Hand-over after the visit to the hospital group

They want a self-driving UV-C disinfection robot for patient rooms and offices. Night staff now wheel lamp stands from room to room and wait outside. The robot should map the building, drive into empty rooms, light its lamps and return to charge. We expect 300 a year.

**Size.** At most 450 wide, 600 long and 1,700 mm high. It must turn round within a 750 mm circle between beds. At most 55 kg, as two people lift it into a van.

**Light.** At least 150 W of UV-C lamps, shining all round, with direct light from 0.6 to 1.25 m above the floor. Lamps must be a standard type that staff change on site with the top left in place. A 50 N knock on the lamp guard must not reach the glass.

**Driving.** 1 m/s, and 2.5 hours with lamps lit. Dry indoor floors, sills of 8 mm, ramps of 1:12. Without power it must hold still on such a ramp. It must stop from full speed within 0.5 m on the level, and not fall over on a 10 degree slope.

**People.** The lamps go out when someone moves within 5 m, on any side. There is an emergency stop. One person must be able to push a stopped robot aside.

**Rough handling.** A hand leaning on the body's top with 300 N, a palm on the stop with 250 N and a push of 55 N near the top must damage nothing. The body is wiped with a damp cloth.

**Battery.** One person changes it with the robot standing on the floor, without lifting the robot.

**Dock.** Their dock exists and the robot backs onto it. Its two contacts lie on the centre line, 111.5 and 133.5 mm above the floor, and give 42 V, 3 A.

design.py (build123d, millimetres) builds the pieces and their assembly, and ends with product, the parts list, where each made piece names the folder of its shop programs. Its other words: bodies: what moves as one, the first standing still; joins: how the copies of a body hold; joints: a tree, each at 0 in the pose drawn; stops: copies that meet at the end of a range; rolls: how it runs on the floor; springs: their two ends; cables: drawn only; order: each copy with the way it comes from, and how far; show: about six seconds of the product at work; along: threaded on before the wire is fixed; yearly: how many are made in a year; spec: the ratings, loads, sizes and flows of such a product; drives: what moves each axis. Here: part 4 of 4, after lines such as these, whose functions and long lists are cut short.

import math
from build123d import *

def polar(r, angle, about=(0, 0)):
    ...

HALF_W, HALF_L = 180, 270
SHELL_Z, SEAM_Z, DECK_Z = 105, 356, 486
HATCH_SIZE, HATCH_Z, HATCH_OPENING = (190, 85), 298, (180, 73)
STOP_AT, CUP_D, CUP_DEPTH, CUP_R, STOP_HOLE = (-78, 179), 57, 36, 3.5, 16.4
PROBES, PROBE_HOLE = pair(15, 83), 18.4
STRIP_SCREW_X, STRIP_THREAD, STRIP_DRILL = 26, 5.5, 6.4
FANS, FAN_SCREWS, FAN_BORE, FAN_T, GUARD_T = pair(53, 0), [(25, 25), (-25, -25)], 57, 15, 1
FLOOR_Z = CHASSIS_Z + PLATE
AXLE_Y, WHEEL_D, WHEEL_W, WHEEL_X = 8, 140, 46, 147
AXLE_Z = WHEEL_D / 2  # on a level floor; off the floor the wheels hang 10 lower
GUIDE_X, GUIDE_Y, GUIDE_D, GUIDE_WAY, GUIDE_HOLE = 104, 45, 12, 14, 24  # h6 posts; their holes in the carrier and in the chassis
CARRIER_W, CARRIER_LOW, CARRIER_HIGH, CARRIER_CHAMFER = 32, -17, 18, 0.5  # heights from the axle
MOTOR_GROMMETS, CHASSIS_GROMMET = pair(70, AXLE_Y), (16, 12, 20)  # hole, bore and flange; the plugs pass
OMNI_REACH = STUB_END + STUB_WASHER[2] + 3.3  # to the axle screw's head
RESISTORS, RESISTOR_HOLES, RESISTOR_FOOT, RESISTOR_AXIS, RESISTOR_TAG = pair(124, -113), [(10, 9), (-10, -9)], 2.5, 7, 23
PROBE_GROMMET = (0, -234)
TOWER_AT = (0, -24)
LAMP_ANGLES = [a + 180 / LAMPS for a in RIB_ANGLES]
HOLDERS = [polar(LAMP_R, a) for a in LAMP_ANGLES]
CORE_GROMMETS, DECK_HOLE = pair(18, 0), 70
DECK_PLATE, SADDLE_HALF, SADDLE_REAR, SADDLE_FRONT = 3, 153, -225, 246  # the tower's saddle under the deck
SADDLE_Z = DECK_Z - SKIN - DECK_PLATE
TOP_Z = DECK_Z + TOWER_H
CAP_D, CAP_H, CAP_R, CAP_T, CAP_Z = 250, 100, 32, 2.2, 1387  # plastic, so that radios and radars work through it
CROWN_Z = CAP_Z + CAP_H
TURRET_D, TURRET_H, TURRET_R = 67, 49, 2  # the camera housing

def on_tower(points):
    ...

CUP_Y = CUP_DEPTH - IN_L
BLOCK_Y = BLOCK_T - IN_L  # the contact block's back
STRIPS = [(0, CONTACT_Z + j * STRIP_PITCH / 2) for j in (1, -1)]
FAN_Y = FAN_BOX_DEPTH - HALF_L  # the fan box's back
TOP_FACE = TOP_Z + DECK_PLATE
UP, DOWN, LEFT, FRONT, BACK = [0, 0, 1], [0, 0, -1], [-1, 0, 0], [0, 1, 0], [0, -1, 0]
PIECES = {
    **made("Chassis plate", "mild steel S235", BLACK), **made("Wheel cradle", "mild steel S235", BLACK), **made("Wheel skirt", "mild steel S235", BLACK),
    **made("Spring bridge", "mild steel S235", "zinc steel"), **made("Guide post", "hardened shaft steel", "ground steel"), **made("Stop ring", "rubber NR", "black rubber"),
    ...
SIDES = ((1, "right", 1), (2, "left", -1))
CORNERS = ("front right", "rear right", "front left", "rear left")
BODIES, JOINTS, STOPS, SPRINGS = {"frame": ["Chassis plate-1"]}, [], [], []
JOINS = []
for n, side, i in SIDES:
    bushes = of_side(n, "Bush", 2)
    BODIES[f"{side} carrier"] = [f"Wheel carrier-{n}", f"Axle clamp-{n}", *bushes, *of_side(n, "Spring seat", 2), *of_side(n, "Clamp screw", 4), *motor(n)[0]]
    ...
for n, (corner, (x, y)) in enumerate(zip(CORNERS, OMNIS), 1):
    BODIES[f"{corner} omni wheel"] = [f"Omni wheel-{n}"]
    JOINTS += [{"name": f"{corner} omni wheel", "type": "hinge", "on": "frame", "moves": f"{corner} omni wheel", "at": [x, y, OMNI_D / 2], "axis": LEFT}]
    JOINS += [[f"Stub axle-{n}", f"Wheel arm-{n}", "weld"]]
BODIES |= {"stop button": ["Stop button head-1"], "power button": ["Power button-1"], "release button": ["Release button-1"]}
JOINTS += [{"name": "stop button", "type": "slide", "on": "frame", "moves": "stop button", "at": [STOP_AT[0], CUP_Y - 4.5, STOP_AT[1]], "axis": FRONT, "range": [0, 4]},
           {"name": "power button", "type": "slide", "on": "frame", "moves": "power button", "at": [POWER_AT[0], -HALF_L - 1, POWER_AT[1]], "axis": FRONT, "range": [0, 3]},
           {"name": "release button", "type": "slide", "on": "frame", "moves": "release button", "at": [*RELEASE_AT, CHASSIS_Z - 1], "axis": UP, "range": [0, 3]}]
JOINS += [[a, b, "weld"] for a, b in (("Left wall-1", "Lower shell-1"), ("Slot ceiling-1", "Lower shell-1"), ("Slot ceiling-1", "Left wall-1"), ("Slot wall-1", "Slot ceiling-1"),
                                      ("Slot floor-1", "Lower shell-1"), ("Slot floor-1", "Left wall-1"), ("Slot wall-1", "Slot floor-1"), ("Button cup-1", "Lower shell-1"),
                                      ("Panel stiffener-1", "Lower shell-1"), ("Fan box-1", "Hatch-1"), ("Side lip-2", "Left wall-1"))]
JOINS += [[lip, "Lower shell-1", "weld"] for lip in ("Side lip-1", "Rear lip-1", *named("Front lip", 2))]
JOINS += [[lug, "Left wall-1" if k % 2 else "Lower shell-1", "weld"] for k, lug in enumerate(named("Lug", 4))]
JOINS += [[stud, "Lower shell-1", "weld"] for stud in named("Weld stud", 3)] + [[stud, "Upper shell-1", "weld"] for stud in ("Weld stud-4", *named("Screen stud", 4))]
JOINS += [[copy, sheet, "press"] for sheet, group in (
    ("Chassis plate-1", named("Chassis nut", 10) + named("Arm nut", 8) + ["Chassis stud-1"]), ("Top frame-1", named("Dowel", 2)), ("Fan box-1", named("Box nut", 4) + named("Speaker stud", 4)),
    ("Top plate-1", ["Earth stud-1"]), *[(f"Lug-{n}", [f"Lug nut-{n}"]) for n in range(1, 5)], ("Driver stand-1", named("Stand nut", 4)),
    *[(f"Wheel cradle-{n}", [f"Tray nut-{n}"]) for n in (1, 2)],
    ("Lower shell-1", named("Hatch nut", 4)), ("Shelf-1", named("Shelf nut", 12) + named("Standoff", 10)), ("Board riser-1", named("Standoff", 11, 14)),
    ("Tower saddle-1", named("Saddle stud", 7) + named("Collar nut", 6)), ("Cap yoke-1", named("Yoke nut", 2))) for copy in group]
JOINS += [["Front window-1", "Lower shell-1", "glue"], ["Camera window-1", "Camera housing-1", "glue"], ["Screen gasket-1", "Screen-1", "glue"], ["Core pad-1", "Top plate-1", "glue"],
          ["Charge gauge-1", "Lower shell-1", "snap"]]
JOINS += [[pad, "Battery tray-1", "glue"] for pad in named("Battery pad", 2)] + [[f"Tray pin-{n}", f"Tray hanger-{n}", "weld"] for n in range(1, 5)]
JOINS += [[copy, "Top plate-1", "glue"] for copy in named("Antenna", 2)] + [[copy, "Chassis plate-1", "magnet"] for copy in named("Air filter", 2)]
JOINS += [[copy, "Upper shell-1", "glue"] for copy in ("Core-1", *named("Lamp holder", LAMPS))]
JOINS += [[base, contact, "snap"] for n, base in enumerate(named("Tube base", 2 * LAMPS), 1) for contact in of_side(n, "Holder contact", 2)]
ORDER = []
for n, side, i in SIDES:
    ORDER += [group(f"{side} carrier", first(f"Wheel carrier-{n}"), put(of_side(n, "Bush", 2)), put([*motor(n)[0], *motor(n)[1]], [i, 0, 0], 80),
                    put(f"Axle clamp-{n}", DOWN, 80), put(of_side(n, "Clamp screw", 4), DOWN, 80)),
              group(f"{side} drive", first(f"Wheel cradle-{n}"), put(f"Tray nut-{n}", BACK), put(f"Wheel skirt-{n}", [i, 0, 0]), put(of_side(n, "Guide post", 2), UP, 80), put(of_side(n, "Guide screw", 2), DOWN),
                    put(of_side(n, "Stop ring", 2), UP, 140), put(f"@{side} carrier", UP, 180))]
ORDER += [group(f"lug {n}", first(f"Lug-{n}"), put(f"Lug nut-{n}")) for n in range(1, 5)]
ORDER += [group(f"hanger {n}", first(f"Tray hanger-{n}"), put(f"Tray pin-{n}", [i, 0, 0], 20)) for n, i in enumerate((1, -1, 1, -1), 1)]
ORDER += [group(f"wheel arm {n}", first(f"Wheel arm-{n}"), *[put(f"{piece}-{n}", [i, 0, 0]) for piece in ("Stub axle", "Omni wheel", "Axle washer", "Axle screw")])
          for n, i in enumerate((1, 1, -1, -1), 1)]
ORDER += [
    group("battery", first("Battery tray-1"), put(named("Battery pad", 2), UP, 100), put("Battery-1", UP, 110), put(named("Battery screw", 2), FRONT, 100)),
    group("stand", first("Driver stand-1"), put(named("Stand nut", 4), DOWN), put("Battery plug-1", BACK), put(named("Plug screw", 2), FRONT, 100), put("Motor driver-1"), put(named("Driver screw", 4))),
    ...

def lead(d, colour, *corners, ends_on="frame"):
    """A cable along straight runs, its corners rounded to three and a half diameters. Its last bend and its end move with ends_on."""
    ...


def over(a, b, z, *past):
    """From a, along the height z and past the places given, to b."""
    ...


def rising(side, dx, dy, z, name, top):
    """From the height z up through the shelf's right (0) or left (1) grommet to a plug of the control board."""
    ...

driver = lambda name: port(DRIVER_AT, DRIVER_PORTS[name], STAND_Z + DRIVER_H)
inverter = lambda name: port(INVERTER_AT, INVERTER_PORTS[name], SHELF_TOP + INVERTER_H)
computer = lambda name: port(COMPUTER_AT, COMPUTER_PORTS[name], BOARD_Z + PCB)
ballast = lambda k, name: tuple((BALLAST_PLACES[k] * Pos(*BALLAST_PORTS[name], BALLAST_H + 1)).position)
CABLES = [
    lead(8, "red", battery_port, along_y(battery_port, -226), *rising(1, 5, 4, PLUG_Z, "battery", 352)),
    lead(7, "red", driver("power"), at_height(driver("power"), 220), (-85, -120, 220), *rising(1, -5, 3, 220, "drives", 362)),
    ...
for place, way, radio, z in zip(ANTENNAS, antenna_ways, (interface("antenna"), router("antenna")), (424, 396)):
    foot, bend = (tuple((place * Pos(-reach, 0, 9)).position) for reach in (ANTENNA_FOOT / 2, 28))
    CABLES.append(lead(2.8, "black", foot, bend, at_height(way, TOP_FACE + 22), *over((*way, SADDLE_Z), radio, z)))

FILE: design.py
for n, side, i in SIDES:
    x, y = MOTOR_GROMMETS[n - 1]
    CABLES.append(lead(6, "black", *over(driver(side), (x, y, AXLE_Z), 215), (i * (GUIDE_X - CARRIER_W / 2 + 4), AXLE_Y, AXLE_Z), ends_on=f"{side} carrier"))
    (x, y), brake = RESISTORS[n - 1], driver(f"{side} brake")
    CABLES += [lead(2.5, "white", *over((brake[0] - 2.5 * i * j, *brake[1:]), (x, y + j * RESISTOR_TAG, FLOOR_Z + RESISTOR_AXIS), 200 + 2 * j)) for j in (1, -1)]
    (x, z), gx = PROBES[n - 1], PROBE_GROMMET[0] + i * 1.8
    CABLES.append(lead(3, "black", (x, 16 - HALF_L, z), (x, PROBE_GROMMET[1], z), (gx, PROBE_GROMMET[1], z + 11), (gx, PROBE_GROMMET[1], 160), (60, -185, 160), *rising(0, 7, 4 - 3 * n, 160, f"probe {n}", 324 + 4 * n)))
    for colour, d in (("red", 1), ("black", -1)):
        tab, z = computer(f"fan {n}"), HATCH_Z + 26 + d
        CABLES.append(lead(1.5, colour, (FANS[n - 1][0] - i * 30, FAN_Y + 10, z), (i * 12 + d, FAN_Y + 10, z), *over((i * 12 + d, -225, z), (tab[0] + 2 * d, *tab[1:]), 342 + d)))
    z = STRIPS[n - 1][1]
    CABLES.append(lead(2.5, "red" if n == 1 else "black", (17 - STRIP_SCREW_X, BLOCK_Y + 2.2, z), (8 * n, BLOCK_Y + 2.2, z), (8 * n, -240, z + 6), (8 * n, -240, 152), (-60, -205, 152),
                       *rising(1, 19 - 13 * n, -5, 152, "dock", 334 + 3 * n)))
CABLES += [lead(5, "white", *over(inverter(k), ballast(k, "mains"), 392 + 6 * k)) for k in range(3)]
for k, lamps in enumerate(((5, 0), (3, 2), (4, 1))):
    for n, lamp in enumerate(lamps, 1):
        foot, way = on_tower(HOLDERS)[lamp], polar(4.8, LAMP_ANGLES[lamp], on_tower(CORE_GROMMETS)[1])
        CABLES += [lead(4, "white", *over((*foot, DECK_Z + 2), ballast(k, f"low {n}"), 428)),
                   lead(4, "white", (*foot, TOP_Z - 2), (*foot, TOP_FACE + 24), (*way, TOP_FACE + 24), *over((*way, SADDLE_Z), ballast(k, f"high {n}"), 418))]

product = {
    "name": "UV-C disinfection robot",
    "yearly": 300,
    "pieces": PIECES,
    "bodies": BODIES,
    "joins": JOINS,
    "joints": JOINTS,
    "stops": STOPS,
    "springs": SPRINGS,
    # 136 rpm on a tyre of 140 is 1 m/s.
    "drives": [{"joint": f"{side} wheel", "by": [f"Hub stator-{n}", f"Hub rotor-{n}"], "rated": 4, "peak": 12, "speed": 818, "brake": True} for n, side, _ in SIDES],
    "rolls": {"along": FRONT, "wheels": [[f"{side} wheel", f"Tyre-{n}"] for n, side, _ in SIDES] + [[f"{corner} omni wheel", f"Omni wheel-{n}"] for n, corner in enumerate(CORNERS, 1)]},
    "cables": CABLES,
    "order": ORDER,
    "show": [{"move": {"power button": 3}, "seconds": 0.4},
             {"light": True, "seconds": 0.6},
             {"move": {"roll": 700}, "seconds": 2.4},
             {"move": {"right springing": 6, "left springing": 6}, "seconds": 0.3},
             {"move": {"right springing": 0, "left springing": 0}, "seconds": 0.3},
             {"move": {"roll": 1000}, "seconds": 1.4}],
    # The centre of mass is 372 high: the robot falls over at 27 degrees, sideways and backward.
    # With the springs' lift counted, the rear omni wheels leave the floor at 3.4 m/s2 of braking, or 3.1 with both drive wheels fully up. The tyres could give 3.4, so the torque is limited:
    # an emergency stop from 1 m/s, on holding brakes and resistors, begins at 2.0 and takes 0.4 m; under power the driver ramps at 0.5 and brakes with 3.3 N m at the most.
    # The front omni wheels leave the floor at 2.7, or 2.3 with both drive wheels fully up. The robot backs only onto its dock, at a creep.
    "spec": {"size": [2 * OMNI_REACH, 2 * HALF_L, CROWN_Z + TURRET_H], "grams": 43000, "volts": 37, "watts": 290, "run_hours": 2.5,
             "loads": [{"on": "Upper shell-1", "newtons": 300, "way": DOWN, "at": [0, SADDLE_FRONT - 5, DECK_Z]},
                       {"on": "Button cup-1", "newtons": 250, "way": FRONT, "at": [STOP_AT[0] + 10, CUP_Y, STOP_AT[1]]},
                       {"on": "Cap-1", "newtons": 55, "way": FRONT, "at": [0, TOWER_AT[1] - CAP_D / 2, TOP_Z]}]},
}
